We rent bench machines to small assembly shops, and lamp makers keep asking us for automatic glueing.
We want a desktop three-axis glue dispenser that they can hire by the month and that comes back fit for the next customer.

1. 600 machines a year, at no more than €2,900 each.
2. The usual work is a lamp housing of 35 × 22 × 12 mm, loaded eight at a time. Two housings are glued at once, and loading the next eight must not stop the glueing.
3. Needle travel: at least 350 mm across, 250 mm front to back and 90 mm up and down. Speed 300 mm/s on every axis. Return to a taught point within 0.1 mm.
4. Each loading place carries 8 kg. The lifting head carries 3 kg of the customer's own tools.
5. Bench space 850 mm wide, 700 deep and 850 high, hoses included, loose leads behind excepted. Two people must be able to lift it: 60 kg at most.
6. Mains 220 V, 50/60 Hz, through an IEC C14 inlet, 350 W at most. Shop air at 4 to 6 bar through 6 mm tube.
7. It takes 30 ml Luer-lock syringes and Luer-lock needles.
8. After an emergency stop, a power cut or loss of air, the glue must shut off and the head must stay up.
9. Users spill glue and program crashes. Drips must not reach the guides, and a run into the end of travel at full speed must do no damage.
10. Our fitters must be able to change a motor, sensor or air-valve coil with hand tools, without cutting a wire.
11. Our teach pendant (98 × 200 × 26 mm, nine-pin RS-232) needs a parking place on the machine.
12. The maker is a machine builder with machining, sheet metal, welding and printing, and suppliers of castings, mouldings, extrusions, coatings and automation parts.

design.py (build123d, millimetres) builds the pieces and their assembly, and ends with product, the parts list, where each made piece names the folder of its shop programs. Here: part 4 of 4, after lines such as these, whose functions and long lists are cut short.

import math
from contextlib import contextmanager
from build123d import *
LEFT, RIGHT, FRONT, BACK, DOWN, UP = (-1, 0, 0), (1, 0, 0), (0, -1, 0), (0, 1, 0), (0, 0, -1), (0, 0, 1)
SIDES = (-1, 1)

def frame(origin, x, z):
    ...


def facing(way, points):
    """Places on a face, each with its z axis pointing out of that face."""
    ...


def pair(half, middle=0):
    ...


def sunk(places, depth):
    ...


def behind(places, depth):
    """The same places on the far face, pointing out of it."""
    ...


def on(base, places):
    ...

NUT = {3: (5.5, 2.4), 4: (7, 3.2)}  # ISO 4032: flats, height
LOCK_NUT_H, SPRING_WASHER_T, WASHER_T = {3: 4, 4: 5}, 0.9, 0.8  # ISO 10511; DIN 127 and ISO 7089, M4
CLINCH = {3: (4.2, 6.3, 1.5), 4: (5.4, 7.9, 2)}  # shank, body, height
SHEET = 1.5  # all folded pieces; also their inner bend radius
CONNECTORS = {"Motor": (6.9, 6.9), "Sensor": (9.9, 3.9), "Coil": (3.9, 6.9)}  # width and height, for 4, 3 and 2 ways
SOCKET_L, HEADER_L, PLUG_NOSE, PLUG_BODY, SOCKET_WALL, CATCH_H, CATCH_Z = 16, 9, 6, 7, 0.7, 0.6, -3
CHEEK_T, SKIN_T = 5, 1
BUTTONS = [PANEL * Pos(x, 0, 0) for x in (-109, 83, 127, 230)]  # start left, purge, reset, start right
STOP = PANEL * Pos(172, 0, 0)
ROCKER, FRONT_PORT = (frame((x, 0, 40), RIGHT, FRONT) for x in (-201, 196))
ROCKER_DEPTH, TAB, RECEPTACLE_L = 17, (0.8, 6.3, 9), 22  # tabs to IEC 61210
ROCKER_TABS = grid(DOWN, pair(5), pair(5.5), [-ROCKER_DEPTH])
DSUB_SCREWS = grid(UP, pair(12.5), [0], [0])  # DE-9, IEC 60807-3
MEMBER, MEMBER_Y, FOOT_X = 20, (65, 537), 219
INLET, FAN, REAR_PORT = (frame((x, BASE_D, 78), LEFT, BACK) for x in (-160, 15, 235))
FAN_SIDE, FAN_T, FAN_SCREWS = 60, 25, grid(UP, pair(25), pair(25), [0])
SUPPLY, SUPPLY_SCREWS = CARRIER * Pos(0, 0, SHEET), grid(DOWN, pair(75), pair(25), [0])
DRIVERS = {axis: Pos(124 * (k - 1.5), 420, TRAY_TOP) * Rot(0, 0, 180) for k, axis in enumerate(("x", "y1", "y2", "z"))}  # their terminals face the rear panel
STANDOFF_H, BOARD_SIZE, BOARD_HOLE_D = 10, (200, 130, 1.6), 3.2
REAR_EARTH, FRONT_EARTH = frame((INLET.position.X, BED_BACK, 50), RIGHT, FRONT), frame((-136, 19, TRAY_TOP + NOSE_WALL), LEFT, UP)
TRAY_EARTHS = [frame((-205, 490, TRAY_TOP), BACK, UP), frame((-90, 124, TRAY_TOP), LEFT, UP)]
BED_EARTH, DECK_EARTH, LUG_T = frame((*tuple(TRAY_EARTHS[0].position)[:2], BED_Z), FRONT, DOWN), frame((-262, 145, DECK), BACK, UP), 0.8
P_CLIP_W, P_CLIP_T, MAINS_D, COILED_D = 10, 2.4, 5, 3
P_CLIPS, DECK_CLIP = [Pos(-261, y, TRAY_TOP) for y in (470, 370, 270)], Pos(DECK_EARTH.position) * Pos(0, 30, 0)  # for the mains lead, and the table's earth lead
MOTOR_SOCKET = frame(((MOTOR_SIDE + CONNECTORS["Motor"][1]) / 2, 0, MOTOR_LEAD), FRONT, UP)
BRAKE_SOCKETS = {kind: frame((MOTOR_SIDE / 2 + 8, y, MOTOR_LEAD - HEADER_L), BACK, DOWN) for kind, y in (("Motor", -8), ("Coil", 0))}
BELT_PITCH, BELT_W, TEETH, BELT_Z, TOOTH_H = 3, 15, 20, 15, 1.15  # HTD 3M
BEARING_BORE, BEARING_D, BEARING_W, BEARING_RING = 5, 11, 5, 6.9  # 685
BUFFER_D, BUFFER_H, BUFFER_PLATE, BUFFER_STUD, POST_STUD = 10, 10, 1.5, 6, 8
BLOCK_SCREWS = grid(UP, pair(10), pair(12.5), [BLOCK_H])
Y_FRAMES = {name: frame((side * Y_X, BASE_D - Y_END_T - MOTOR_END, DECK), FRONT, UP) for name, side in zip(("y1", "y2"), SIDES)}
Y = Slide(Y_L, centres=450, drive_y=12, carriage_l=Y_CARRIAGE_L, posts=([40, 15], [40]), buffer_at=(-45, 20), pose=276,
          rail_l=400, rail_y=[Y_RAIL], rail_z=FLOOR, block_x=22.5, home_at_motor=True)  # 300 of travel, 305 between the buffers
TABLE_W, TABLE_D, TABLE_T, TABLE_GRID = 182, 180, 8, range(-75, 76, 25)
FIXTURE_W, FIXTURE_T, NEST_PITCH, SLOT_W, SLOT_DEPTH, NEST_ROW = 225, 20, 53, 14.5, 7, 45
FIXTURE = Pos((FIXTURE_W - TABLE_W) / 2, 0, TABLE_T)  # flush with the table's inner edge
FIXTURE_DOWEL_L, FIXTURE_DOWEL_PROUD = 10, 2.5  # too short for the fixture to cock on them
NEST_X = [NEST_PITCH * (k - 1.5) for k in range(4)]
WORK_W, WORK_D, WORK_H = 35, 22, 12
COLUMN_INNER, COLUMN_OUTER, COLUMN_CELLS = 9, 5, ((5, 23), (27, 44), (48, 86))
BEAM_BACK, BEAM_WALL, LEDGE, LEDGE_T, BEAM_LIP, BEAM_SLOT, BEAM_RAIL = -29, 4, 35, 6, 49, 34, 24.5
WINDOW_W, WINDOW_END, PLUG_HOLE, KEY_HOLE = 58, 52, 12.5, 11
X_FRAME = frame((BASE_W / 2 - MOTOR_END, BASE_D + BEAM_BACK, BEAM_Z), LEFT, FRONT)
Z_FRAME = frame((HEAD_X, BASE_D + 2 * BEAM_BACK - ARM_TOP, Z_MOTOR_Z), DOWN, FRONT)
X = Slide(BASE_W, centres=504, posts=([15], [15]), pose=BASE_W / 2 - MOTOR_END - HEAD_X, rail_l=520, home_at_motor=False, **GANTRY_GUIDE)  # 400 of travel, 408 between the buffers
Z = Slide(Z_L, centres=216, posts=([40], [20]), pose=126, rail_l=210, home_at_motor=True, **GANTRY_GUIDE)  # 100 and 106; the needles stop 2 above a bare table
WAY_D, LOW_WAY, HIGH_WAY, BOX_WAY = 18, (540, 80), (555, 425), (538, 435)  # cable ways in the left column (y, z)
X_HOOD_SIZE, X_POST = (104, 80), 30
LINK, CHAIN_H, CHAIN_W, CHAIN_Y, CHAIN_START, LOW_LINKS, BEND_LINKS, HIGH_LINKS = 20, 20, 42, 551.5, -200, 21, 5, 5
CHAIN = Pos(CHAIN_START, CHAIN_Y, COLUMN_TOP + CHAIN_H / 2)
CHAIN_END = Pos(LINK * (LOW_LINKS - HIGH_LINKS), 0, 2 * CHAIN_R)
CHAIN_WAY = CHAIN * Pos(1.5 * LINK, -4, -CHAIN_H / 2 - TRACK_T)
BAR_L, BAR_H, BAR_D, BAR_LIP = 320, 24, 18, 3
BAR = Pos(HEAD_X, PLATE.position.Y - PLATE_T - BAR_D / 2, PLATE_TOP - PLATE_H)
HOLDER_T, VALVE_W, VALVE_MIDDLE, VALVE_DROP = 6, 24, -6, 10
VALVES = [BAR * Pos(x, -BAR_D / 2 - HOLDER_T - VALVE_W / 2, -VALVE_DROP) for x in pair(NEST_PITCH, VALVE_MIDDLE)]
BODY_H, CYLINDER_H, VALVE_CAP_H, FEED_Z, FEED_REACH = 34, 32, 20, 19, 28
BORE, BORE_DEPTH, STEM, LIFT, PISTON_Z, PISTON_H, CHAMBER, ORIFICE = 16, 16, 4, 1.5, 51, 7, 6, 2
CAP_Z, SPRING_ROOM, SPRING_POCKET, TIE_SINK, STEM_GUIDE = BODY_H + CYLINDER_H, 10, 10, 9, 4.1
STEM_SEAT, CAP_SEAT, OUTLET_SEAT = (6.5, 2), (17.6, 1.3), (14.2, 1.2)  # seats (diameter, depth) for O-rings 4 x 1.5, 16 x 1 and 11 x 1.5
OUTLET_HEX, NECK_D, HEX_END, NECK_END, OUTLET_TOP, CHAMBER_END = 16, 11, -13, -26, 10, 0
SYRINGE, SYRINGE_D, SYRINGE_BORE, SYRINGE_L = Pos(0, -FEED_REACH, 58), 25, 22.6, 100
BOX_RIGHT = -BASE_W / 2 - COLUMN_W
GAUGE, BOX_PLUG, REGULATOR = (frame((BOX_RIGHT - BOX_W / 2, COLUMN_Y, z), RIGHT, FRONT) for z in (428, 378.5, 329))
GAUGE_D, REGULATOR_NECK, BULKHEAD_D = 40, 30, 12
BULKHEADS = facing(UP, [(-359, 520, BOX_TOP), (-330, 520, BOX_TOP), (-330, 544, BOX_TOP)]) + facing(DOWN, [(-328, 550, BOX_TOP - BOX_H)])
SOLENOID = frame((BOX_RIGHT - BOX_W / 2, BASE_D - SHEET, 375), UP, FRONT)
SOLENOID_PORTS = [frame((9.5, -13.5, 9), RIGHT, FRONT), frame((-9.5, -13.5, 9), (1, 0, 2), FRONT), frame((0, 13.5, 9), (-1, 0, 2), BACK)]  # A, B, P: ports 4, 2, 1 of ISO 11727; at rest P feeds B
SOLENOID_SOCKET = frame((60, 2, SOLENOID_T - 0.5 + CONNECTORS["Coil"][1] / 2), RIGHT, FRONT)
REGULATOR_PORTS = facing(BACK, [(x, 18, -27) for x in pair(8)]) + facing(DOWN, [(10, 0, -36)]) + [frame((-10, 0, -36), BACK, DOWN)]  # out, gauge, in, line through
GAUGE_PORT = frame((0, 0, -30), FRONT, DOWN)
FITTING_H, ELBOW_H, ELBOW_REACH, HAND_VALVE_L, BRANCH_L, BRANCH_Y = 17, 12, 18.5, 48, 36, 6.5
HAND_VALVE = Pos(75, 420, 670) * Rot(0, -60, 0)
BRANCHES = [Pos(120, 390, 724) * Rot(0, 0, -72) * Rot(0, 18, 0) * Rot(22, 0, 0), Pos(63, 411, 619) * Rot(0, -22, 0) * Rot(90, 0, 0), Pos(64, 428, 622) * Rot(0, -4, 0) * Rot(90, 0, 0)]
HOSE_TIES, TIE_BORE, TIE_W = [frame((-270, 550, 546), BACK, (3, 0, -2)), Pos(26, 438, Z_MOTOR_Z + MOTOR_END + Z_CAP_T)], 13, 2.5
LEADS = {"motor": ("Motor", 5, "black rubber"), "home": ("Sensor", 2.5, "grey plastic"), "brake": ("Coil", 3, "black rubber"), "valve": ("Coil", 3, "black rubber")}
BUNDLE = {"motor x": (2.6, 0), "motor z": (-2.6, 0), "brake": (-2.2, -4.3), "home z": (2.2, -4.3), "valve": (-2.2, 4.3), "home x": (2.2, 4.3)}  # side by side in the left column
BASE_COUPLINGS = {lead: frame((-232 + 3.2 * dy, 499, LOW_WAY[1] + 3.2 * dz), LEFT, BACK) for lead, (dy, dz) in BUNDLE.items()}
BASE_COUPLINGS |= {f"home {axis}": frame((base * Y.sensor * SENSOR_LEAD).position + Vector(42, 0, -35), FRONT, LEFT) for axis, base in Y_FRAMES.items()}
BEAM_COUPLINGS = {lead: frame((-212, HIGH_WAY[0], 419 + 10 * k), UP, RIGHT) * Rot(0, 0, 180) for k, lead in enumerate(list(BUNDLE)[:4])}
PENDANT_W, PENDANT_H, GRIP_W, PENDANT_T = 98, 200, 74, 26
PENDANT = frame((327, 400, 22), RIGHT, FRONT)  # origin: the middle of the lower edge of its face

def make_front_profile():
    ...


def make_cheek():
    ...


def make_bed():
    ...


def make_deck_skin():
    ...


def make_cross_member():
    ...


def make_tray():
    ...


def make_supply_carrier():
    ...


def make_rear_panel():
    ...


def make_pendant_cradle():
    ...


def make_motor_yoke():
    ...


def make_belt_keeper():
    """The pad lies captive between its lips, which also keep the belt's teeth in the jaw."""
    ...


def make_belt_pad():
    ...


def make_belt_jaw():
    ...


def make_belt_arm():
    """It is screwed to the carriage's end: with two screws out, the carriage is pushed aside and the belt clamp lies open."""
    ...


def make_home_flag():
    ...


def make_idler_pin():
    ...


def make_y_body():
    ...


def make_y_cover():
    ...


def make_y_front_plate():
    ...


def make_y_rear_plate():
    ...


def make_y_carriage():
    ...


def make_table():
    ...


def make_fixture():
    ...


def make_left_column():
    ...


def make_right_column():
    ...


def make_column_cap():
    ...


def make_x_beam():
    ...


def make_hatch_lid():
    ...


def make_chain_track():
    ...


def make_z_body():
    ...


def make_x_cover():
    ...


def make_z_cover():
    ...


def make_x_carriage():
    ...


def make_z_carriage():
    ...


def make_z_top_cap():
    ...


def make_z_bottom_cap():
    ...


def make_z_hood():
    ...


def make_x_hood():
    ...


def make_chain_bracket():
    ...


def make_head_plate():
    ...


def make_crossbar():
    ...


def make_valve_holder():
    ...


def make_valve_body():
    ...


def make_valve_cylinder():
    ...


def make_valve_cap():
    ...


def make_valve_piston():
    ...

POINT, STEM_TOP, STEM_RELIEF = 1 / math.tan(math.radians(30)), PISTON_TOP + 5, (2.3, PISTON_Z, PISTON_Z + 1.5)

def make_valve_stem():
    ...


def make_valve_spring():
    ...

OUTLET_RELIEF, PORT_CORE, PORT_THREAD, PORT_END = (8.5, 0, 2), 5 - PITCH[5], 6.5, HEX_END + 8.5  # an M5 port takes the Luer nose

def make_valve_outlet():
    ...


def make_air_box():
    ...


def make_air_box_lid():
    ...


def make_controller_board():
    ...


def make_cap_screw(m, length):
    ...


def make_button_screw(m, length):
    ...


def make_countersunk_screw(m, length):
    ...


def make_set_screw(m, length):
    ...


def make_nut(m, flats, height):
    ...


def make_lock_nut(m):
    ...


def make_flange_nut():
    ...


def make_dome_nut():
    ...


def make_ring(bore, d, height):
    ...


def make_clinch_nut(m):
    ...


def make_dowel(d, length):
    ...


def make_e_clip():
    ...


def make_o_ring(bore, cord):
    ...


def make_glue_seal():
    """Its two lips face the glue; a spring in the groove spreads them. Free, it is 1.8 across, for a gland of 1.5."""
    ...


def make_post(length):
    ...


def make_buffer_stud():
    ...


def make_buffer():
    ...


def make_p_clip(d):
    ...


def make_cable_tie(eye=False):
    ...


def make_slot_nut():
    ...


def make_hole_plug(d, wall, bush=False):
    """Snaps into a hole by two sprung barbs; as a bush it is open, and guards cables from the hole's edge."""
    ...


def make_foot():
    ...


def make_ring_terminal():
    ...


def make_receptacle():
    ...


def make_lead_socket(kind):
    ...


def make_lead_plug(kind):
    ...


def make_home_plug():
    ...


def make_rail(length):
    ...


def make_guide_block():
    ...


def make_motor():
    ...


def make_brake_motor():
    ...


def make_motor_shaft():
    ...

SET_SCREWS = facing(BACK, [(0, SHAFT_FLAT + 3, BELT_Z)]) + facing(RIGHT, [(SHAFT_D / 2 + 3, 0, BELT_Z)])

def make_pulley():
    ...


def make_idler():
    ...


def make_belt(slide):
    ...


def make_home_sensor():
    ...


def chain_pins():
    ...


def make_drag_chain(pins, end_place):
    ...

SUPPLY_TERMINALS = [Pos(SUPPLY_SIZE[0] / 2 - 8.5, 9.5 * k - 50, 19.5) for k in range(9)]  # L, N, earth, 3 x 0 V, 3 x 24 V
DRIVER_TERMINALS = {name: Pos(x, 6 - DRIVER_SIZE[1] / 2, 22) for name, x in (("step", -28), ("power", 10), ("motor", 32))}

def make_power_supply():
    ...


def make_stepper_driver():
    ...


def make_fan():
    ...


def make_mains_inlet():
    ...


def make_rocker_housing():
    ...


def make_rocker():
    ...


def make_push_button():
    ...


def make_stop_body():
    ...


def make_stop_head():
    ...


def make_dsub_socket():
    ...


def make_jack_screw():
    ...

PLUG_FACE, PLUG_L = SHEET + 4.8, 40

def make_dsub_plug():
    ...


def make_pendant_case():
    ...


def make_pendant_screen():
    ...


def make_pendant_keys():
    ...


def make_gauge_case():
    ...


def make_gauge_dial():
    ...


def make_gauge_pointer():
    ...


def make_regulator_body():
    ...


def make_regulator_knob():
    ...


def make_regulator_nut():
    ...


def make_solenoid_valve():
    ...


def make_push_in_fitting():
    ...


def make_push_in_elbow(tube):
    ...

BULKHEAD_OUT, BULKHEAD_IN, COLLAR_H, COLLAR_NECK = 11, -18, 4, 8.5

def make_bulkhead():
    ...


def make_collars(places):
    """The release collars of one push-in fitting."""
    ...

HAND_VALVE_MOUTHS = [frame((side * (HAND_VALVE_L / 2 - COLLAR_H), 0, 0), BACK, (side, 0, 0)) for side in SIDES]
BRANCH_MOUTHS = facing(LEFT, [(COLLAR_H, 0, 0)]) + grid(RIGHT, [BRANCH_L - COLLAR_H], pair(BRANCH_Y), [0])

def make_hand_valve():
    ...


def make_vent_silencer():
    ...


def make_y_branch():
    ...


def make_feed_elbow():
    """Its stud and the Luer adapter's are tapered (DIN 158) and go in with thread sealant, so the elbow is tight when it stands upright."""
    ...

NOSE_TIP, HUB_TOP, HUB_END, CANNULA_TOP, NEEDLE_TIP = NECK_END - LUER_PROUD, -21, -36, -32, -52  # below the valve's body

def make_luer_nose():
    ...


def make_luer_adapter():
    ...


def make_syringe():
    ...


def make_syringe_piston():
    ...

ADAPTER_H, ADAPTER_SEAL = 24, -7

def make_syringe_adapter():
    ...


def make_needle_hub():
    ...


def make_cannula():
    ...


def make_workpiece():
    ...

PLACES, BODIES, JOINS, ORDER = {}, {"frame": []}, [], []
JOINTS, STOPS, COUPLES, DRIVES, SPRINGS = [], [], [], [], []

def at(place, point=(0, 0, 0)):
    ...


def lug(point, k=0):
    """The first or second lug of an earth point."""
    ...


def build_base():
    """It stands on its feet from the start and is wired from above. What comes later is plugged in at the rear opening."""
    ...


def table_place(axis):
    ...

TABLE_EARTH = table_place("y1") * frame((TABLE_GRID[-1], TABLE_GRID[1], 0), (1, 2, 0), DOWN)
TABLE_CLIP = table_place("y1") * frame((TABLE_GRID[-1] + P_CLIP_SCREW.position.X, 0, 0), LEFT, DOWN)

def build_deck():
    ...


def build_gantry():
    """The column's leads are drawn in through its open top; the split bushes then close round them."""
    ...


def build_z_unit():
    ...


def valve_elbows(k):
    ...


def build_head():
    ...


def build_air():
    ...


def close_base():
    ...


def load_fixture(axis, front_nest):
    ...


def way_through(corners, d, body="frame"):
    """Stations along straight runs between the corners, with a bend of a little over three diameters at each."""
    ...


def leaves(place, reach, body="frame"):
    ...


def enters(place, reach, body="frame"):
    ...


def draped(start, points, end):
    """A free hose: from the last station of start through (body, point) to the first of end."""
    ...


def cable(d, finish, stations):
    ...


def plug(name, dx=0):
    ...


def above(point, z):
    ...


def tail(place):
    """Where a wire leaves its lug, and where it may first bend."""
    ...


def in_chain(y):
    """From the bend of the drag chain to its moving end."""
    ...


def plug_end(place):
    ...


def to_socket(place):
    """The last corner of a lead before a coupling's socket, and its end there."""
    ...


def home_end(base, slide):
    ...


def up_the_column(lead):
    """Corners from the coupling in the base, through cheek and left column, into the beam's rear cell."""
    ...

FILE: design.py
def axis_leads():
    leads = []

    def lay(lead, *corners, then=()):
        _, d, finish = LEADS[lead.split()[0]]
        leads.append(cable(d, finish, way_through(corners, d) + list(then)))

    phases = {f"motor {axis}": at(driver * DRIVER_TERMINALS["motor"]) for axis, driver in DRIVERS.items()}
    for lead, coupling in BASE_COUPLINGS.items():
        start, (corner, end) = phases.get(lead) or plug(lead), to_socket(coupling)
        if lead in BUNDLE and lead != "motor x":
            corner = (end[0], 425, end[2])
        lay(lead, start, above(start, end[2]), corner, end)
    for axis, base in Y_FRAMES.items():
        start, end, z = phases[f"motor {axis}"], plug_end(base * Y.drive * MOTOR_SOCKET), 109
        lay("motor", start, above(start, z), (end[0] - 40, start[1], z), (end[0] - 40, end[1], z), above(end, z), end)
        start, end = plug_end(BASE_COUPLINGS[f"home {axis}"]), home_end(base, Y)
        lay("home", start, above(end, start[2]), end)
    for lead, coupling in BEAM_COUPLINGS.items():
        lay(lead, *up_the_column(lead), *to_socket(coupling))
    start, end = plug_end(BEAM_COUPLINGS["motor x"]), plug_end(X_FRAME * X.drive * MOTOR_SOCKET)
    lay("motor", start, (-140, *start[1:]), (end[0], start[1], end[2]), end)
    end = home_end(X_FRAME, X)
    lay("home", *up_the_column("home x"), (-255, end[1] + 9, 418), (end[0], end[1] + 9, end[2]), end)
    *rise, (x, *_), _ = up_the_column("valve")
    lay("valve", *rise, (x, *BOX_WAY), (BOX_RIGHT - 14, *BOX_WAY), *(at(SOLENOID * SOLENOID_SOCKET, (0, 0, PLUG_BODY + reach)) for reach in (4, 0)))
    hole, top, sensor = CHAIN_WAY.position, (CHAIN * CHAIN_END).position.Z, home_end(Z_FRAME, Z)
    motor, brake = (plug_end(Z_FRAME * Z.drive * socket) for socket in BRAKE_SOCKETS.values())
    for lead, (hx, hy), track, rest in (("motor z", (1.6, -1), -3, [motor]), ("brake", (-1, 2.8), 1.3, [brake]),
                                        ("home z", (-2.6, -1.8), -6.8, [(72, 500, 515), (72, 465, 515), (sensor[0], 447, sensor[2]), sensor])):
        coupling, rise, lane, chain, (x, _, z) = BEAM_COUPLINGS[lead], (hole.X + hx, hole.Y + hy), CHAIN_Y + track, in_chain(track), rest[0]
        drop = way_through([chain[-1][1], (x, lane, top), (x, lane, z), *rest[-3:]], LEADS[lead.split()[0]][1], "x carriage")
        lay(lead, plug_end(coupling), at(coupling, (0, 0, 2 * PLUG_BODY)), (*rise, coupling.position.Z), (*rise, CHAIN.position.Z + 4), at(CHAIN, (4 * LINK, track, 2)),
            then=[["frame", at(CHAIN, (6 * LINK, track, 0)), list(RIGHT)], *chain[:-1], *drop])
    return leads


def coiled_earth():
    """A retractile lead, clipped at both ends. It has 550 of wire between the clips, which are 280 apart with the table at the rear."""
    (x, y, z), radius, turns, pitch, height = (-238, 200, 149), 12, 6, 5, (COILED_D + P_CLIP_T) / 2
    coil = [["frame", [round(x + radius * math.sin(a), 2), y + pitch * k / 4, round(z - radius * math.cos(a), 2)], [round(math.cos(a)), round(pitch / (2 * math.pi * radius), 3), round(math.sin(a))]]
            for k, a in ((k, k * math.pi / 2) for k in range(4 * turns + 1))]
    on_deck, on_table = ([[body, at(Pos(0, dy, 0) * clip, (0, 0, height)), list(BACK)] for dy in pair(P_CLIP_W / 2)] for clip, body in ((DECK_CLIP, "frame"), (TABLE_CLIP, "y1 table")))
    crimp = frame((17, 0, 2.2), BACK, RIGHT)
    return leaves(DECK_EARTH * crimp, 0) + on_deck + coil + on_table + enters(TABLE_EARTH * crimp, 0, "y1 table")


def wiring():
    black, grey, earth, low, high = "black rubber", "grey plastic", "#7fa520 plastic", 61, 72
    leads = axis_leads()

    def lay(d, finish, *corners):
        leads.append(cable(d, finish, way_through(corners, d)))

    def bridge(d, finish, start, end, z):
        lay(d, finish, start, above(start, z), above(end, z), end)

    def from_tab(tab):
        """Out of its receptacle, and up over the cross member."""
        x, y, z = at(ROCKER * tab, (0, 0, RECEPTACLE_L))
        return [at(ROCKER * tab, (0, 0, TAB[2])), (x, y + 4, z), (x, y + 15, z + 11), (x, MEMBER_Y[0] + MEMBER, z + 11)]

    for k, (side, finish) in enumerate(zip(SIDES, ("#6b4226 plastic", "#2a55a8 plastic"))):  # live and neutral
        z, terminal = (MAINS_D + P_CLIP_T) / 2 + side * MAINS_D / 4, at(SUPPLY * SUPPLY_TERMINALS[k])
        lay(2.5, finish, *(at(INLET, (-7 * side, 3, depth)) for depth in (-32, -55)), (-180 + 7 * side, 500, 45 + 2 * side), at(P_CLIPS[0], (0, 25, z)), at(P_CLIPS[-1], (0, -150, z)),
            *from_tab(ROCKER_TABS[k])[::-1])
        lay(2.5, finish, *from_tab(ROCKER_TABS[2 + k]), (-170, 120, 65 + 3 * side), above(terminal, 65 + 3 * side), terminal)
    supply_earth, volts = (at(SUPPLY * SUPPLY_TERMINALS[k]) for k in (2, 6))
    lay(2.5, earth, *tail(lug(REAR_EARTH)), (-131, 522, 85), at(INLET, (0, 7, -48)), at(INLET, (0, 7, -32)))
    lay(2.5, earth, *tail(lug(TRAY_EARTHS[0])), above(tail(lug(TRAY_EARTHS[0]))[1], REAR_EARTH.position.Z), *tail(lug(REAR_EARTH, 1))[::-1])
    lay(2.5, earth, *tail(lug(TRAY_EARTHS[0], 1)), *tail(lug(BED_EARTH))[::-1])
    for start, end, z in ((tail(lug(TRAY_EARTHS[1], 1)), [supply_earth], 57), (tail(lug(TRAY_EARTHS[1])), tail(lug(FRONT_EARTH)), 48)):
        lay(2.5, earth, *start, above(start[-1], z), above(end[-1], z), *end[::-1])
    bridge(6, "red plastic", volts, plug("supply"), high)
    for axis, driver in DRIVERS.items():
        bridge(4, "red plastic", plug(f"power {axis}"), at(driver * DRIVER_TERMINALS["power"]), low)
        bridge(4, grey, plug(f"step {axis}"), at(driver * DRIVER_TERMINALS["step"]), high)
    for k, place in enumerate(BUTTONS):
        end, turn = plug(f"button {k + 1}"), at(place, (0, 0, -48 - 4 * k))
        lay(3, grey, at(place, (0, 0, -37)), turn, above(end, turn[2]), end)
    for side, finish in zip(SIDES, ("red plastic", black)):
        end, turn = plug("stop", 2.5 * side), at(STOP, (3 * side, 0, -44))  # a twin lead for each contact
        lay(3, finish, at(STOP, (3 * side, 0, -34)), turn, above(end, turn[2]), end)
        end = plug("fan", 1.25 * side)
        lay(1.6, finish, at(FAN, (-side, 29.2, -SHEET - FAN_T)), at(FAN, (-side, 29.2, -80)), above(end, 104), end)
    lay(3, grey, at(FRONT_PORT, (0, 0, -9.5)), at(FRONT_PORT, (0, 0, -20)), at(FRONT_PORT, (0, 18, -40)), above(plug("port"), 58), plug("port"))
    lay(3, grey, at(REAR_PORT, (0, 0, -9.5)), at(REAR_PORT, (0, 0, -330)), above(plug("pendant"), 78), plug("pendant"))
    cord, socket = at(PENDANT, (0, 0, -PENDANT_T / 2)), at(REAR_PORT, (0, 0, PLUG_L - SHEET))
    near, far, bend = 680, 720, -250  # the pendant's 1.5 m cord reaches the front of the machine; its slack lies on the bench behind the base
    slack = [above(corner, 3) for corner in (cord, (cord[0], far), (bend, far), (bend, near), (150, near))]
    lay(5, black, cord, *slack, (socket[0], near, 40), (socket[0], 650, socket[2]), socket)
    return leads + [cable(COILED_D, earth, coiled_earth())]


def elbow_mouth(place):
    return place * frame((ELBOW_REACH, 0, ELBOW_H), BACK, RIGHT)


def pushed_in(mouth, station=enters):
    """The end of a hose in one of the fittings that hang above the head."""
    depths = (COLLAR_H, -12) if station is enters else (-12, COLLAR_H)
    return [station(mouth, depth, "x carriage")[0] for depth in depths]


def hoses():
    clear, carriage = "#e4e6e8 plastic", "x carriage"
    out, to_gauge, supply, through = on(REGULATOR, REGULATOR_PORTS)
    port_a, port_b, port_p = (elbow_mouth(port) for port in on(SOLENOID, SOLENOID_PORTS))
    inside = behind(BULKHEADS, -BULKHEAD_IN)
    lines = [cable(4, clear, start + end) for start, end in (
        (leaves(inside[3], 0), enters(supply, FITTING_H)), (leaves(elbow_mouth(through), 0), enters(port_p, 0)),
        (leaves(to_gauge, FITTING_H), enters(elbow_mouth(GAUGE * GAUGE_PORT), 0)))]
    lines.append(cable(4, clear, draped(leaves(out, FITTING_H), [("frame", (-361, 514, 405))], enters(inside[0], 0))))
    # Coil on, A feeds the cylinders and lifts the needles; coil off, B feeds the caps and shuts them. Both hoses pass in front of the coil's lead
    lines.append(cable(4, clear, draped(leaves(port_a, 0), [("frame", (-334, 528, 440))], enters(inside[1], 0))))
    lines.append(cable(4, clear, draped(leaves(port_b, 0), [("frame", (-318, 522, 415))], enters(inside[2], 0))))
    arches = ([(-353, 523, 548), (-313, 538, 573)], [(-326, 524, 534), (-300, 541, 559)], [(-321, 545, 524), (-299, 547, 546)])
    loops = ([(50, 538, 558), (22, 485, 556)], [(52, 553, 548), (30, 475, 546)], [(48, 562, 553), (18, 500, 562)])
    # The hoses of the syringes and of the left valve bow forward, with slack for the head at its lowest
    to_syringes = ([(121, 282, 685), (111, 244, 644), (55, 243, 542), (36, 277, 494)], [(136, 276, 684), (141, 241, 644), (146, 248, 542), (142, 279, 494)])
    to_valves = ([[(120, 398, 626), (106, 340, 578), (78, 283, 515), (31, 308, 471), (9, 334, 433), (10, 342, 369)], [(127, 404, 626), (126, 368, 623), (105, 322, 555), (60, 306, 506), (11, 344, 452), (5, 352, 414)]],
                 [[(135, 411, 630), (175, 402, 609), (209, 388, 572), (223, 372, 511), (208, 352, 446), (170, 342, 385)], [(140, 425, 613), (180, 414, 596), (210, 398, 566), (223, 380, 508), (207, 360, 448), (172, 346, 405)]])
    for n, (union, arch, track, loop, branch) in enumerate(zip(BULKHEADS, arches, (-11, 6.3, 12.6), loops, BRANCHES)):  # glue pressure, open, shut
        inlet, *outlets = on(branch, BRANCH_MOUTHS)
        first_tie, second_tie = (leaves(tie * Rot(0, 0, angle) * Pos(TIE_BORE / 2 - 3, 0, 0), TIE_W / 2, body)
                                 for tie, angle, body in zip(HOSE_TIES, (120 * n + 150, 120 * n + 190), ("frame", carriage)))
        run = draped(leaves(union, BULKHEAD_OUT + COLLAR_H), [("frame", point) for point in arch], first_tie)
        run = draped(run, [("frame", at(CHAIN, (-25, track, 14)))], [["frame", at(CHAIN, (6, track, 1)), list(RIGHT)]])
        if branch is BRANCHES[0]:
            before, after = on(HAND_VALVE, HAND_VALVE_MOUTHS)
            lines.append(cable(6, clear, draped(pushed_in(after, leaves), [(carriage, (104, 415, 716))], pushed_in(inlet))))
            inlet = before
        lines.append(cable(6, clear, draped(run + in_chain(track), [(carriage, point) for point in loop], second_tie) + pushed_in(inlet)))
        for k, outlet in enumerate(outlets[::-1] if branch is BRANCHES[2] else outlets):
            points = [to_syringes[k], *to_valves[k]][n]
            end = enters(elbow_mouth(valve_elbows(k)[n - 1]), 0, "head") if n else enters(VALVES[k] * SYRINGE, SYRINGE_L + ADAPTER_H, "head")
            drop = draped(pushed_in(outlet, leaves), [(carriage if m < len(points) / 2 else "head", point) for m, point in enumerate(points)], end)
            lines.append(cable(6, clear, drop))
    return lines


# ======== Pieces

def threads(male, d, pitch, places, length):
    return [{"male": male, "d": d, "pitch": pitch, "from": at(place), "to": at(place, (0, 0, -length))} for place in places]


def made(material, finish, *names, **more):
    return {name: {"folder": name.lower().replace(" ", "_"), "material": material, "finish": finish, **more} for name in names}


def bought(name, material, finish, grams, **more):
    return {"bought": name, "material": material, "finish": finish, "grams": grams, **more}

def pieces():
    silver, paint, gold, steel, black, blue = "#d9dbe0 anodised aluminium", "#e2e3e8 paint", "#e0a63c anodised aluminium", "stainless steel", "black plastic", "#1630c0 plastic"
    listed = {
        **made("aluminium 6063-T6", silver, "Front profile", "Left column", "Right column", "X beam", "Z body", "X cover", "Z cover", "Y body", "Y cover", "Crossbar", "Chain track"),
        **made("aluminium 6061-T6", silver, "Y carriage", "X carriage", "Z carriage", "Table", "Head plate", "Y front plate", "Y rear plate", "Z top cap", "Z bottom cap"),
        **made("aluminium 6061-T6", "aluminium", "Bed", "Cross member", "Motor yoke", "Belt keeper", "Belt jaw", "Belt arm"),
        **made("aluminium 6061-T6", gold, "Valve holder", "Valve cylinder"),
        **made("aluminium 6061-T6", gold, "Valve body", threads=threads(False, 10, 1, facing(DOWN, [(0, 0, OUTLET_SEAT[1])]), OUTLET_TOP)),
        **made("aluminium 6061-T6", "black anodised aluminium", "Valve cap", threads=threads(False, 4, 0.7, [Pos(0, 0, VALVE_CAP_H)], VALVE_CAP_H - SPRING_POCKET)),
        **made("aluminium 5052-H32", silver, "Column cap"),
        **made("mild steel S235", paint, "Cheek"),
        **made("steel DC01", paint, "Air box", "Air box lid", "X hood", "Z hood", "Chain bracket", "Hatch lid"),
        **made("aluminium 6061-T6", "black anodised aluminium", "Pendant cradle"),
        **made("galvanised steel DX51D", "zinc steel", "Tray", "Rear panel", "Supply carrier"),
        **made("stainless steel 304", steel, "Deck skin", "Home flag", "Belt pad"),
        **made("stainless steel 303", steel, "Idler pin"),
        **made("stainless steel 303", steel, "Valve stem", threads=threads(True, 3, 0.5, [Pos(0, 0, STEM_TOP)], STEM_TOP - STEM_RELIEF[2])),
        **made("stainless steel 303", steel, "Valve outlet", threads=threads(True, 10, 1, [Pos(0, 0, OUTLET_TOP)], OUTLET_TOP - OUTLET_RELIEF[2]) + threads(False, 5, 0.8, facing(DOWN, [(0, 0, HEX_END)]), PORT_THREAD)),
        **made("brass C360", "brass", "Valve piston", threads=threads(False, 3, 0.5, [Pos(0, 0, PISTON_H)], PISTON_H)),
        **made("stainless steel 304", steel, "Valve spring"),
        **made("phenolic laminate", "#dc5526 plastic", "Fixture"),
        **made("FR4", "green plastic", "Controller board"),
    }
    standards = {"Cap screw": "ISO4762", "Button screw": "ISO7380", "Countersunk screw": "ISO10642", "Set screw": "ISO4026", "Nut": "ISO4032", "Washer": "ISO7089",
                 "Lock nut": "ISO10511", "Dome nut": "DIN1587", "Nylon washer": "NYLON", "Clinch nut": "CLINCH", "Dowel": "ISO2338"}
    for kind, _, size in (name.rpartition(" ") for name in PLACES):
        if kind in standards:
            listed[f"{kind} {size}"] = {"bought": f"{standards[kind]} {size}", **({"finish": steel} if "screw" in kind else {})}
    for name, size in (("Bearing outer ring", "BEARING 685"), ("Bearing inner ring", "BEARING 685"), ("E-clip", "DIN6799 4"), ("Standoff", f"STANDOFF M3x{STANDOFF_H}")):
        listed[name] = {"bought": size}
    for name, size, rubber in (("Stem seal", "4x1.5", "FKM"), ("Outlet seal", "11x1.5", "FKM"), ("Port seal", "5x1", "FKM"), ("Piston seal", "13x1.5", "NBR"), ("Cap seal", "16x1", "NBR")):
        listed[name] = {"bought": f"ORING {size}", "material": f"rubber {rubber}"}
    for length in sorted({X_POST, *sum(X.posts + Y.posts + Z.posts, [])}):
        listed[f"Post M4x{length}"] = bought(f"hexagon standoff M4 x {length}, male-female, stud {POST_STUD}, brass", "brass", "brass", round(0.36 * length, 1),
                                             threads=threads(True, 4, 0.7, [Pos()], POST_STUD) + threads(False, 4, 0.7, [Pos(0, 0, length)], POST_STUD))
    for kind, slide in (("X", X), ("Y", Y), ("Z", Z)):
        guide, length = f"profile rail and carriage miniature 15, standard, {slide.rail_l} long, 4.61 kN", 2 * slide.centres + TEETH * BELT_PITCH
        listed[f"{kind} rail"] = bought(guide, "bearing steel", "ground steel", round(1.06 * slide.rail_l))
        listed[f"{kind} guide block"] = bought(guide, "bearing steel", "ground steel", 59, threads=threads(False, 3, 0.5, BLOCK_SCREWS, 4))
        listed[f"{kind} belt"] = bought(f"timing belt round-tooth 3 mm, 15 wide, open, {length} long", "rubber", "black rubber", round(0.037 * length), flexible=True)
    for name, more, grams in (("Motor", "", 680), ("Brake motor", " and built-in spring-applied brake 2 N m, 24 V 9 W", 1100)):
        motor = "two-phase stepper motor 57HS56 (NEMA 23), D shaft 8, 1.2 N m, 2.8 A, with socket" + more
        listed[name], listed[f"{name} shaft"] = bought(motor, "laminated steel", "black paint", grams), bought(motor, "stainless steel 303", "ground steel", 20)
    for kind, ways in zip(CONNECTORS, (4, 3, 2)):
        for half in ("plug", "socket"):
            listed[f"{kind} {half}"] = bought(f"latching crimp {half}, 3 mm pitch, {ways}-way, 5 A, free-hanging", "PA6", black, round(0.25 * ways, 1))
    rocker, stop = "lit rocker switch KCD4, 2-pole, 16 A, 230 V, for a 3 mm panel", "emergency stop button 16 mm, low 29 mm head, twist release, 2 NC"
    pendant, gauge, regulator = "teach pendant, RS-232, 5 V 1 W, with screen and keypad", "panel pressure gauge 40, 0 to 10 bar, clip-in, M5", "air regulator with through port, 0.5 to 8 bar, M5, panel mount"
    union, hand_valve, branch = "push-in bulkhead union, 6 to 4 mm tube", "push-in hand valve 3/2, venting, 6 mm tube", "push-in Y branch, 6 mm tube"
    chain = f"drag chain {CHAIN_H} x {CHAIN_W}, R32, {LOW_LINKS + BEND_LINKS + HIGH_LINKS} links with end brackets"
    adapter, needle = "syringe air adapter 30 ml, with O-ring", "dispensing needle 18 G, Luer lock"
    buffer = f"polyurethane stop buffer {BUFFER_D} x {BUFFER_H}, 90 Shore A, bonded to a stud M4 x {BUFFER_STUD}"
    return listed | {
        "Pulley": bought("timing pulley HTD 3M, 20 teeth, 15 mm belt, bore 8, without hub", "aluminium 6061", "aluminium", 11, threads=threads(False, 3, 0.5, sunk(SET_SCREWS, -1), 4)),
        "Idler": bought("timing idler HTD 3M, 20 teeth, 15 mm belt, seats for two 685", "aluminium 6061", "aluminium", 9),
        "Buffer": bought(buffer, "TPU", "black rubber", 0.8), "Buffer stud": bought(buffer, "mild steel", "zinc steel", 1.5, threads=threads(True, 4, 0.7, [Pos()], BUFFER_STUD)),
        "Home sensor": bought("slotted photo sensor, 6 mm slot, 5 to 24 V 15 mA, NPN, with socket", "PBT", black, 3),
        "Home plug": bought("crimp plug, 1.5 mm pitch, 3-way, 1 A, polarised", "PA6", "white plastic", 0.2),
        "Flange nut": bought("serrated flange nut M5, class 8, zinc plated, DIN 6923", "steel, class 8", "zinc steel", 2.1, threads=threads(False, 5, 0.8, [Pos(0, 0, 5)], 5)),
        "Glue seal": bought("spring-energised PTFE rod seal 4 x 7 x 2.5", "PTFE", "white plastic", 0.1, flexible=True),
        "Drag chain run": bought(chain, "PA6", black, 125), "Drag chain loop": bought(chain, "PA6", black, 65),
        "Slot nut": bought("T-slot nut for profile, slot 6, M4, steel", "mild steel", "zinc steel", 6.8, threads=threads(False, 4, 0.7, [Pos(0, 0, 0.9)], 5.9)),
        **{name: bought(f"snap-in {name.split()[-1].replace('bush', 'bush, split')}, hole {d}, wall {wall}", "PA6", black, grams) for name, d, wall, grams in (
            ("Column plug", KEY_HOLE, COLUMN_OUTER, 0.5), ("Air box plug", KEY_HOLE, SHEET, 0.4), ("Beam plug", PLUG_HOLE, BEAM_WALL, 0.5), ("Beam bush", PLUG_HOLE, BEAM_WALL, 0.4),
            ("Column bush", KEY_HOLE, COLUMN_OUTER, 0.4), ("Gantry bush", WAY_D, COLUMN_INNER, 0.9), ("Cheek bush", WAY_D, CHEEK_T + COLUMN_INNER, 1.2))},
        "Foot": bought("tapered rubber foot 38 x 20 with a steel washer, for M6", "rubber", "black rubber", 23),
        "Earth terminal": bought("ring terminal M4, 1.5 mm2", "copper", "tin", 0.8),
        "Spring washer": bought("spring washer DIN 127 B, M4", "spring steel", "zinc steel", 0.2),
        "P-clip": bought("P-clip for a 5 mm cable, 10 wide, M4, nylon", "PA6", black, 0.6),
        "Lead clip": bought("P-clip for a 3 mm cable, 10 wide, M4, nylon", "PA6", "white plastic", 0.5),
        "Cable tie": bought("cable tie 2.5 x 100, nylon", "PA6", "white plastic", 0.2, flexible=True),
        "Eye tie": bought("cable tie 2.5 x 100 with an eye for M3, nylon", "PA6", "white plastic", 0.4),
        "Receptacle": bought("fully insulated push-on receptacle 6.3 x 0.8, 1.5 mm2", "PA6", blue, 1),
        "Power supply": bought("enclosed power supply 24 V 350 W, 14.6 A, 215 x 115 x 30", "aluminium", "aluminium", 760, threads=threads(False, 4, 0.7, SUPPLY_SCREWS, 4)),
        "Stepper driver": bought("microstep driver DM542, 20 to 50 V, 4.2 A, plug-in terminals", "aluminium", "black paint", 280),
        "Fan": bought("axial fan 60 x 60 x 25, 24 V 2 W, 38 m3/h", "PBT", black, 60),
        "Mains inlet": bought("IEC appliance inlet C14, 10 A, with fuse T 5 A, screwed, 6.3 mm tabs", "PA6", black, 20),
        "Rocker housing": bought(rocker, "PA6", black, 12), "Rocker": bought(rocker, "PC", "red plastic", 4),
        "Push button": bought("panel push button 19 mm, momentary, flush, 5 A", "stainless steel 304", steel, 25, threads=threads(True, 19, 1, [Pos()], 16)),
        "Button nut": bought("panel nut M19 x 1", "brass", "nickel", 4, threads=threads(False, 19, 1, [Pos(0, 0, 3)], 3)),
        "Stop button body": bought(stop, "PA6", "yellow plastic", 10, threads=threads(True, 16, 1, [Pos()], 10)), "Stop button head": bought(stop, "PA6", "red plastic", 6),
        "Stop button nut": bought("panel nut M16 x 1", "PA6", "grey plastic", 1.5, threads=threads(False, 16, 1, [Pos(0, 0, 4)], 4)),
        "D-sub socket": bought("D-sub socket DE-9, panel, 4-40 inserts", "PBT", "#2a55a8 plastic", 7, threads=threads(False, 2.84, 0.635, DSUB_SCREWS, 5)),
        "Jack screw": bought("D-sub jack screw 4-40", "brass", "nickel", 0.8, threads=threads(True, 2.84, 0.635, [Pos()], 7) + threads(False, 2.84, 0.635, [Pos(0, 0, 4.8)], 3.8)),
        "D-sub plug": bought("D-sub plug DE-9 with hood and thumb screws", "ABS", black, 18, threads=threads(True, 2.84, 0.635, sunk(DSUB_SCREWS, -PLUG_FACE), 3.2)),
        "Pendant case": bought(pendant, "ABS", black, 300), "Pendant screen": bought(pendant, "glass", "#77777a plastic", 30), "Pendant keys": bought(pendant, "ABS", "#b9d3e2 plastic", 5),
        "Gauge case": bought(gauge, "stainless steel 304", "chrome", 70, threads=threads(False, 5, 0.8, [GAUGE_PORT], 6)),
        "Gauge dial": bought(gauge, "aluminium", "#d5e0f4 paint", 1.5), "Gauge pointer": bought(gauge, "aluminium", "black paint", 0.2),
        "Regulator body": bought(regulator, "aluminium", "aluminium", 120, threads=threads(False, 5, 0.8, REGULATOR_PORTS, 6) + threads(True, REGULATOR_NECK, 1.5, [Pos(0, 0, 8)], 8)),
        "Regulator knob": bought(regulator, "acetal (POM)", black, 12),
        "Regulator nut": bought("panel nut M30 x 1.5", "acetal (POM)", black, 4, threads=threads(False, REGULATOR_NECK, 1.5, [Pos(0, 0, 6)], 6)),
        "Solenoid valve": bought("pneumatic solenoid valve 5/2, M5, 24 V DC 3 W", "aluminium", "aluminium", 120, threads=threads(False, 5, 0.8, SOLENOID_PORTS, 6)),
        "Push-in fitting": bought("push-in pneumatic fitting M5, 4 mm tube, straight, 10 bar", "brass", "nickel", 5, threads=threads(True, 5, 0.8, [Pos()], 4)),
        "Push-in elbow": bought("push-in elbow M5, 4 mm tube, swivelling, 10 bar", "PBT", black, 6, threads=threads(True, 5, 0.8, [Pos()], 4)),
        "Valve elbow": bought("miniature push-in elbow PL6-M5, 6 mm tube, swivelling, 10 bar", "PBT", black, 6, threads=threads(True, 5, 0.8, [Pos()], 4)),
        "Bulkhead union": bought(union, "brass", "brass", 18, threads=threads(True, BULKHEAD_D, 1, [Pos()], -BULKHEAD_IN)), "Bulkhead collar": bought(union, "acetal (POM)", blue, 0.5),
        "Bulkhead nut": bought("panel nut M12 x 1", "brass", "brass", 2, threads=threads(False, BULKHEAD_D, 1, [Pos(0, 0, 4)], 4)),
        "Hand valve": bought(hand_valve, "PBT", black, 18), "Hand valve collars": bought(hand_valve, "acetal (POM)", blue, 1),
        "Hand valve silencer": bought(hand_valve, "brass", "brass", 1),
        "Y branch": bought(branch, "PBT", black, 8), "Y branch collars": bought(branch, "acetal (POM)", blue, 1.5),
        "Feed elbow": bought("brass street elbow M8 x 1, tapered stud", "brass", "brass", 26,
                             threads=threads(True, 8, 1, facing(FRONT, [(0, FEED_REACH - VALVE_W / 2, FEED_Z)]), 5) + threads(False, 8, 1, [Pos(0, 0, BODY_H)], 6)),
        "Luer adapter": bought("female Luer-lock adapter M8 x 1, tapered stud", "stainless steel 304", steel, 7, threads=threads(True, 8, 1, [Pos(0, 0, BODY_H - SYRINGE.position.Z)], 6)),
        "Luer nose": bought("male Luer-lock fitting M5", "stainless steel 304", steel, 8, threads=threads(True, 5, 0.8, [Pos(0, 0, HEX_END + 5)], 5)),
        "Syringe": bought("dispensing syringe barrel 30 ml, Luer lock", "PP", "#e3e1de plastic", 10), "Syringe piston": bought("syringe wiper piston 30 ml", "LDPE", "#f0b080 plastic", 1.5),
        "Syringe adapter": bought(adapter, "acetal (POM)", "#0f8a5c plastic", 12), "Adapter seal": bought(adapter, "rubber NBR", "black rubber", 0.3),
        "Needle hub": bought(needle, "PP", black, 0.3), "Cannula": bought(needle, "stainless steel 304", steel, 0.1),
        "Workpiece": bought("LED lamp housing, the customer's work", "ABS", black, 9, prop=True),
    }


def copies(name, shape):
    return [place * shape for place in PLACES[name]]


if __name__ == "__main__":
    build_base()
    build_deck()
    load_fixture("y1", front_nest=0)
    load_fixture("y2", front_nest=2)
    build_gantry()
    build_z_unit()
    build_head()
    build_air()
    close_base()
    assembly = Compound(children=[
        *copies("Bed", make_bed()),  # Bed
        *copies("Cheek", make_cheek()),  # Cheek
        *copies("Cross member", make_cross_member()),  # Cross member
        *copies("Front profile", make_front_profile()),  # Front profile
        *copies("Earth terminal", make_ring_terminal()),  # Earth terminal
        *copies("Spring washer", make_ring(4.1, 7.6, SPRING_WASHER_T)),  # Spring washer
        *copies("Push button", make_push_button()),  # Push button
        *copies("Button nut", make_nut(19, 22, 3)),  # Button nut
        *copies("Stop button body", make_stop_body()),  # Stop button body
        *copies("Stop button head", make_stop_head()),  # Stop button head
        *copies("Stop button nut", make_nut(16, 19, 4)),  # Stop button nut
        *copies("Rocker housing", make_rocker_housing()),  # Rocker housing
        *copies("Rocker", make_rocker()),  # Rocker
        *copies("Receptacle", make_receptacle()),  # Receptacle
        *copies("D-sub socket", make_dsub_socket()),  # D-sub socket
        *copies("Jack screw", make_jack_screw()),  # Jack screw
        *copies("Pendant cradle", make_pendant_cradle()),  # Pendant cradle
        *copies("Deck skin", make_deck_skin()),  # Deck skin
        *copies("Y body", make_y_body()),  # Y body
        *copies("Y rail", make_rail(Y.rail_l)),  # Y rail
        *copies("Motor yoke", make_motor_yoke()),  # Motor yoke
        *copies("Motor", make_motor()),  # Motor
        *copies("Motor shaft", make_motor_shaft()),  # Motor shaft
        *copies("Pulley", make_pulley()),  # Pulley
        *copies("Idler", make_idler()),  # Idler
        *copies("Bearing outer ring", make_ring(BEARING_RING + 0.1, BEARING_D, BEARING_W)),  # Bearing outer ring
        *copies("Bearing inner ring", make_ring(BEARING_BORE, BEARING_RING, BEARING_W)),  # Bearing inner ring
        *copies("Idler pin", make_idler_pin()),  # Idler pin
        *copies("E-clip", make_e_clip()),  # E-clip
        *copies("Flange nut", make_flange_nut()),  # Flange nut
        *copies("Home sensor", make_home_sensor()),  # Home sensor
        *copies("Home plug", make_home_plug()),  # Home plug
        *copies("Motor plug", make_lead_plug("Motor")),  # Motor plug
        *copies("Motor socket", make_lead_socket("Motor")),  # Motor socket
        *copies("Sensor plug", make_lead_plug("Sensor")),  # Sensor plug
        *copies("Sensor socket", make_lead_socket("Sensor")),  # Sensor socket
        *copies("Coil plug", make_lead_plug("Coil")),  # Coil plug
        *copies("Coil socket", make_lead_socket("Coil")),  # Coil socket
        *copies("Y belt", make_belt(Y)),  # Y belt
        *copies("Y guide block", make_guide_block()),  # Y guide block
        *copies("Y carriage", make_y_carriage()),  # Y carriage
        *copies("Buffer", make_buffer()),  # Buffer
        *copies("Buffer stud", make_buffer_stud()),  # Buffer stud
        *copies("Belt keeper", make_belt_keeper()),  # Belt keeper
        *copies("Belt pad", make_belt_pad()),  # Belt pad
        *copies("Belt jaw", make_belt_jaw()),  # Belt jaw
        *copies("Home flag", make_home_flag()),  # Home flag
        *copies("Y front plate", make_y_front_plate()),  # Y front plate
        *copies("Y rear plate", make_y_rear_plate()),  # Y rear plate
        *copies("Y cover", make_y_cover()),  # Y cover
        *copies("Table", make_table()),  # Table
        *copies("Fixture", make_fixture()),  # Fixture
        *copies("Workpiece", make_workpiece()),  # Workpiece
        *copies("Left column", make_left_column()),  # Left column
        *copies("Cheek bush", make_hole_plug(WAY_D, CHEEK_T + COLUMN_INNER, bush=True)),  # Cheek bush
        *copies("Gantry bush", make_hole_plug(WAY_D, COLUMN_INNER, bush=True)),  # Gantry bush
        *copies("Column bush", make_hole_plug(KEY_HOLE, COLUMN_OUTER, bush=True)),  # Column bush
        *copies("X beam", make_x_beam()),  # X beam
        *copies("X rail", make_rail(X.rail_l)),  # X rail
        *copies("X belt", make_belt(X)),  # X belt
        *copies("Belt arm", make_belt_arm()),  # Belt arm
        *copies("X guide block", make_guide_block()),  # X guide block
        *copies("X carriage", make_x_carriage()),  # X carriage
        *copies("Beam plug", make_hole_plug(PLUG_HOLE, BEAM_WALL)),  # Beam plug
        *copies("Beam bush", make_hole_plug(PLUG_HOLE, BEAM_WALL, bush=True)),  # Beam bush
        *copies("Right column", make_right_column()),  # Right column
        *copies("Column plug", make_hole_plug(KEY_HOLE, COLUMN_OUTER)),  # Column plug
        *copies("Column cap", make_column_cap()),  # Column cap
        *copies("X cover", make_x_cover()),  # X cover
        *copies("X hood", make_x_hood()),  # X hood
        *copies("Hatch lid", make_hatch_lid()),  # Hatch lid
        *copies("Chain track", make_chain_track()),  # Chain track
        *copies("Z body", make_z_body()),  # Z body
        *copies("Z rail", make_rail(Z.rail_l)),  # Z rail
        *copies("Brake motor", make_brake_motor()),  # Brake motor
        *copies("Brake motor shaft", make_motor_shaft()),  # Brake motor shaft
        *copies("Z belt", make_belt(Z)),  # Z belt
        *copies("Z guide block", make_guide_block()),  # Z guide block
        *copies("Z carriage", make_z_carriage()),  # Z carriage
        *copies("Z top cap", make_z_top_cap()),  # Z top cap
        *copies("Z bottom cap", make_z_bottom_cap()),  # Z bottom cap
        *copies("Z cover", make_z_cover()),  # Z cover
        *copies("Z hood", make_z_hood()),  # Z hood
        *copies("Chain bracket", make_chain_bracket()),  # Chain bracket
        *copies("Drag chain run", make_drag_chain(chain_pins()[:LOW_LINKS + 1], Pos())),  # Drag chain run
        *copies("Drag chain loop", make_drag_chain(chain_pins()[LOW_LINKS:], CHAIN_END)),  # Drag chain loop
        *copies("Head plate", make_head_plate()),  # Head plate
        *copies("Crossbar", make_crossbar()),  # Crossbar
        *copies("Slot nut", make_slot_nut()),  # Slot nut
        *copies("Valve body", make_valve_body()),  # Valve body
        *copies("Valve holder", make_valve_holder()),  # Valve holder
        *copies("Feed elbow", make_feed_elbow()),  # Feed elbow
        *copies("Outlet seal", make_o_ring(11, 1.5)),  # Outlet seal
        *copies("Valve outlet", make_valve_outlet()),  # Valve outlet
        *copies("Port seal", make_o_ring(5, 1)),  # Port seal
        *copies("Luer nose", make_luer_nose()),  # Luer nose
        *copies("Glue seal", make_glue_seal()),  # Glue seal
        *copies("Stem seal", make_o_ring(4, 1.5)),  # Stem seal
        *copies("Valve cylinder", make_valve_cylinder()),  # Valve cylinder
        *copies("Valve stem", make_valve_stem()),  # Valve stem
        *copies("Valve piston", make_valve_piston()),  # Valve piston
        *copies("Piston seal", make_o_ring(13, 1.5)),  # Piston seal
        *copies("Valve spring", make_valve_spring()),  # Valve spring
        *copies("Cap seal", make_o_ring(16, 1)),  # Cap seal
        *copies("Valve cap", make_valve_cap()),  # Valve cap
        *copies("Valve elbow", make_push_in_elbow(6)),  # Valve elbow
        *copies("Luer adapter", make_luer_adapter()),  # Luer adapter
        *copies("Syringe", make_syringe()),  # Syringe
        *copies("Syringe piston", make_syringe_piston()),  # Syringe piston
        *copies("Syringe adapter", make_syringe_adapter()),  # Syringe adapter
        *copies("Adapter seal", make_o_ring(19, 2)),  # Adapter seal
        *copies("Needle hub", make_needle_hub()),  # Needle hub
        *copies("Cannula", make_cannula()),  # Cannula
        *copies("Air box", make_air_box()),  # Air box
        *copies("Bulkhead collar", make_collars([Pos(0, 0, BULKHEAD_OUT)])),  # Bulkhead collar
        *copies("Bulkhead union", make_bulkhead()),  # Bulkhead union
        *copies("Bulkhead nut", make_nut(BULKHEAD_D, 14, 4)),  # Bulkhead nut
        *copies("Regulator body", make_regulator_body()),  # Regulator body
        *copies("Regulator knob", make_regulator_knob()),  # Regulator knob
        *copies("Push-in fitting", make_push_in_fitting()),  # Push-in fitting
        *copies("Push-in elbow", make_push_in_elbow(4)),  # Push-in elbow
        *copies("Regulator nut", make_regulator_nut()),  # Regulator nut
        *copies("Solenoid valve", make_solenoid_valve()),  # Solenoid valve
        *copies("Gauge case", make_gauge_case()),  # Gauge case
        *copies("Gauge dial", make_gauge_dial()),  # Gauge dial
        *copies("Gauge pointer", make_gauge_pointer()),  # Gauge pointer
        *copies("Air box plug", make_hole_plug(KEY_HOLE, SHEET)),  # Air box plug
        *copies("Air box lid", make_air_box_lid()),  # Air box lid
        *copies("Hand valve collars", make_collars(HAND_VALVE_MOUTHS)),  # Hand valve collars
        *copies("Hand valve", make_hand_valve()),  # Hand valve
        *copies("Hand valve silencer", make_vent_silencer()),  # Hand valve silencer
        *copies("Y branch collars", make_collars(BRANCH_MOUTHS)),  # Y branch collars
        *copies("Y branch", make_y_branch()),  # Y branch
        *copies("Cable tie", make_cable_tie()),  # Cable tie
        *copies("Eye tie", make_cable_tie(eye=True)),  # Eye tie
        *copies("Tray", make_tray()),  # Tray
        *copies("Standoff", make_ring(3, CLINCH[3][0], STANDOFF_H)),  # Standoff
        *copies("Power supply", make_power_supply()),  # Power supply
        *copies("Supply carrier", make_supply_carrier()),  # Supply carrier
        *copies("Stepper driver", make_stepper_driver()),  # Stepper driver
        *copies("P-clip", make_p_clip(MAINS_D)),  # P-clip
        *copies("Lead clip", make_p_clip(COILED_D)),  # Lead clip
        *copies("Controller board", make_controller_board()),  # Controller board
        *copies("Rear panel", make_rear_panel()),  # Rear panel
        *copies("Mains inlet", make_mains_inlet()),  # Mains inlet
        *copies("Fan", make_fan()),  # Fan
        *copies("Foot", make_foot()),  # Foot
        *copies("Pendant case", make_pendant_case()),  # Pendant case
        *copies("Pendant screen", make_pendant_screen()),  # Pendant screen
        *copies("Pendant keys", make_pendant_keys()),  # Pendant keys
        *copies("D-sub plug", make_dsub_plug()),  # D-sub plug
        *copies("Button screw M3x12", make_button_screw(3, 12)),  # Button screw M3x12
        *copies("Button screw M3x16", make_button_screw(3, 16)),  # Button screw M3x16
        *copies("Button screw M3x25", make_button_screw(3, 25)),  # Button screw M3x25
        *copies("Button screw M3x5", make_button_screw(3, 5)),  # Button screw M3x5
        *copies("Button screw M3x6", make_button_screw(3, 6)),  # Button screw M3x6
        *copies("Button screw M4x10", make_button_screw(4, 10)),  # Button screw M4x10
        *copies("Button screw M4x12", make_button_screw(4, 12)),  # Button screw M4x12
        *copies("Button screw M4x16", make_button_screw(4, 16)),  # Button screw M4x16
        *copies("Button screw M4x20", make_button_screw(4, 20)),  # Button screw M4x20
        *copies("Button screw M4x35", make_button_screw(4, 35)),  # Button screw M4x35
        *copies("Button screw M4x5", make_button_screw(4, 5)),  # Button screw M4x5
        *copies("Button screw M4x8", make_button_screw(4, 8)),  # Button screw M4x8
        *copies("Button screw M5x12", make_button_screw(5, 12)),  # Button screw M5x12
        *copies("Button screw M5x16", make_button_screw(5, 16)),  # Button screw M5x16
        *copies("Cap screw M3x10", make_cap_screw(3, 10)),  # Cap screw M3x10
        *copies("Cap screw M3x50", make_cap_screw(3, 50)),  # Cap screw M3x50
        *copies("Cap screw M3x6", make_cap_screw(3, 6)),  # Cap screw M3x6
        *copies("Cap screw M3x8", make_cap_screw(3, 8)),  # Cap screw M3x8
        *copies("Cap screw M4x12", make_cap_screw(4, 12)),  # Cap screw M4x12
        *copies("Cap screw M4x14", make_cap_screw(4, 14)),  # Cap screw M4x14
        *copies("Cap screw M4x16", make_cap_screw(4, 16)),  # Cap screw M4x16
        *copies("Cap screw M4x20", make_cap_screw(4, 20)),  # Cap screw M4x20
        *copies("Cap screw M5x12", make_cap_screw(5, 12)),  # Cap screw M5x12
        *copies("Cap screw M5x35", make_cap_screw(5, 35)),  # Cap screw M5x35
        *copies("Cap screw M6x14", make_cap_screw(6, 14)),  # Cap screw M6x14
        *copies("Cap screw M6x20", make_cap_screw(6, 20)),  # Cap screw M6x20
        *copies("Clinch nut M3", make_clinch_nut(3)),  # Clinch nut M3
        *copies("Clinch nut M4", make_clinch_nut(4)),  # Clinch nut M4
        *copies("Countersunk screw M3x8", make_countersunk_screw(3, 8)),  # Countersunk screw M3x8
        *copies("Countersunk screw M4x12", make_countersunk_screw(4, 12)),  # Countersunk screw M4x12
        *copies("Countersunk screw M5x16", make_countersunk_screw(5, 16)),  # Countersunk screw M5x16
        *copies("Countersunk screw M6x20", make_countersunk_screw(6, 20)),  # Countersunk screw M6x20
        *copies("Dome nut M4", make_dome_nut()),  # Dome nut M4
        *copies("Dowel 4x12", make_dowel(4, 12)),  # Dowel 4x12
        *copies("Dowel 5x10", make_dowel(5, FIXTURE_DOWEL_L)),  # Dowel 5x10
        *copies("Dowel 5x24", make_dowel(5, 24)),  # Dowel 5x24
        *copies("Dowel 6x10", make_dowel(6, FIXTURE_DOWEL_L)),  # Dowel 6x10
        *copies("Dowel 6x14", make_dowel(6, 14)),  # Dowel 6x14
        *copies("Lock nut M3", make_lock_nut(3)),  # Lock nut M3
        *copies("Lock nut M4", make_lock_nut(4)),  # Lock nut M4
        *copies("Nut M3", make_nut(3, *NUT[3])),  # Nut M3
        *copies("Nut M4", make_nut(4, *NUT[4])),  # Nut M4
        *copies("Nylon washer M4", make_ring(4.3, 9, WASHER_T)),  # Nylon washer M4
        *copies("Post M4x15", make_post(15)),  # Post M4x15
        *copies("Post M4x20", make_post(20)),  # Post M4x20
        *copies("Post M4x30", make_post(30)),  # Post M4x30
        *copies("Post M4x40", make_post(40)),  # Post M4x40
        *copies("Set screw M3x3", make_set_screw(3, 3)),  # Set screw M3x3
        *copies("Set screw M4x30", make_set_screw(4, 30)),  # Set screw M4x30
        *copies("Set screw M4x8", make_set_screw(4, 8)),  # Set screw M4x8
        *copies("Washer M4", make_ring(4.3, 9, WASHER_T)),  # Washer M4
    ])

    needle = VALVES[0].position + Vector(0, 0, NEEDLE_TIP)
    dip = table_place("y2").position.Z + TABLE_T + FIXTURE_T - SLOT_DEPTH + WORK_H + 0.5 - needle.Z
    valves_open, valves_shut = ({f"valve {k + 1}": lift for k in range(len(VALVES))} for lift in (LIFT, 0))

    def over(axis, nest):
        """The joint values that bring the left needle over the lens seat of that rear nest."""
        seat = (table_place(axis) * FIXTURE).position + Vector(NEST_X[nest] + 6, NEST_ROW, 0)
        return {"x": round(seat.X - needle.X, 1), axis: round(needle.Y - seat.Y, 1)}

    dose = [{"move": {"z": dip}, "seconds": 0.5}, {"move": valves_open, "seconds": 0.2}, {"move": valves_shut, "seconds": 0.2}, {"move": {"z": 40}, "seconds": 0.5}]
    product = {
        "name": "Desktop glue dispenser with two tables and two valves",
        "yearly": 600,
        "pieces": pieces(), "bodies": BODIES, "joins": JOINS, "joints": JOINTS, "stops": STOPS, "couples": COUPLES, "drives": DRIVES, "springs": SPRINGS, "order": ORDER,
        "tools": [{"on": "Head plate-1", "at": at(BAR, (VALVE_MIDDLE, -BAR_D / 2 - HOLDER_T - VALVE_W / 2, NEEDLE_TIP - VALVE_DROP)), "payload_kg": 3},
                  *[{"on": f"Fixture-{k + 1}", "at": at(table_place(axis) * FIXTURE, (0, 0, FIXTURE_T)), "payload_kg": 8} for k, axis in enumerate(Y_FRAMES)]],
        "carries": [{"on": ["Fixture-1"], "newtons": 80}, {"on": ["Fixture-2"], "newtons": 80}, {"on": ["Crossbar-1"], "newtons": 30}],
        # Supply rails
        #   220 V AC, 2 A: inlet with a T 5 A fuse in the live core -> rocker (both poles) -> power supply.
        #   Earth, 1.5 mm2: inlet -> rear panel -> tray -> power supply, front profile and bed; bed -> left table.
        #   24 V, 14.6 A: power supply -> board plug "supply" (2 x 1.25 mm2), fused at 10 A; behind a 0.75 A resettable fuse it feeds the fan
        #     (0.1 A, plug "fan"), the stop circuit and the 5 V converter.
        #   24 V switched, 7.5 A: two monitored 16 A relays in series, each with its coil behind its own contact of the stop button (plug "stop"), and a 4.7 ohm precharge;
        #     it feeds the four drivers (1.7 A each, plugs "power"), and behind a 1.1 A resettable fuse the solenoid valve (0.13 A, plug "valve") and the Z brake (0.38 A, plug "brake").
        #     Under 22.6 V a supervisor drops the brake, while 9.9 mF behind a diode keep the Z driver holding.
        #   5 V, 1 A: converter on the board -> microcontroller, RS-232 (plugs "port", "pendant"), the drivers' step, direction and enable inputs (plugs "step"),
        #     home sensors (plugs "home") and panel buttons (plugs "button").
        # Each motor (2.8 A a phase) has its own driver and a 4 x 0.5 mm2 lead with 5 A plugs: Y in the base, X by the left column and the beam, Z on by the drag chain.
        "cables": wiring() + hoses(),
        "show": [{"move": {**over("y2", 0), "z": 40, "y1": -100}, "seconds": 0.7}, *dose,
                 {"move": {**over("y1", 0), "y2": -100}, "seconds": 1.2}, *dose,
                 {"move": {"x": -100, "y1": 170, "y2": 170}, "seconds": 1.2}, {"move": {"x": 0, "y1": 0, "y2": 0, "z": 0}, "seconds": 0.9}],
        "spec": {"grams": 48000, "volts": 220, "watts": 350,
                 "flows": [{"of": "glue", "bar": 4, "in": at(valve * SYRINGE, (0, 0, -8)), "out": at(valve, (0, 0, NEEDLE_TIP + 1)), "bore": 0.8,
                            "open": {f"valve {k + 1}": LIFT}, "shut": {f"valve {k + 1}": 0}} for k, valve in enumerate(VALVES)]},
    }
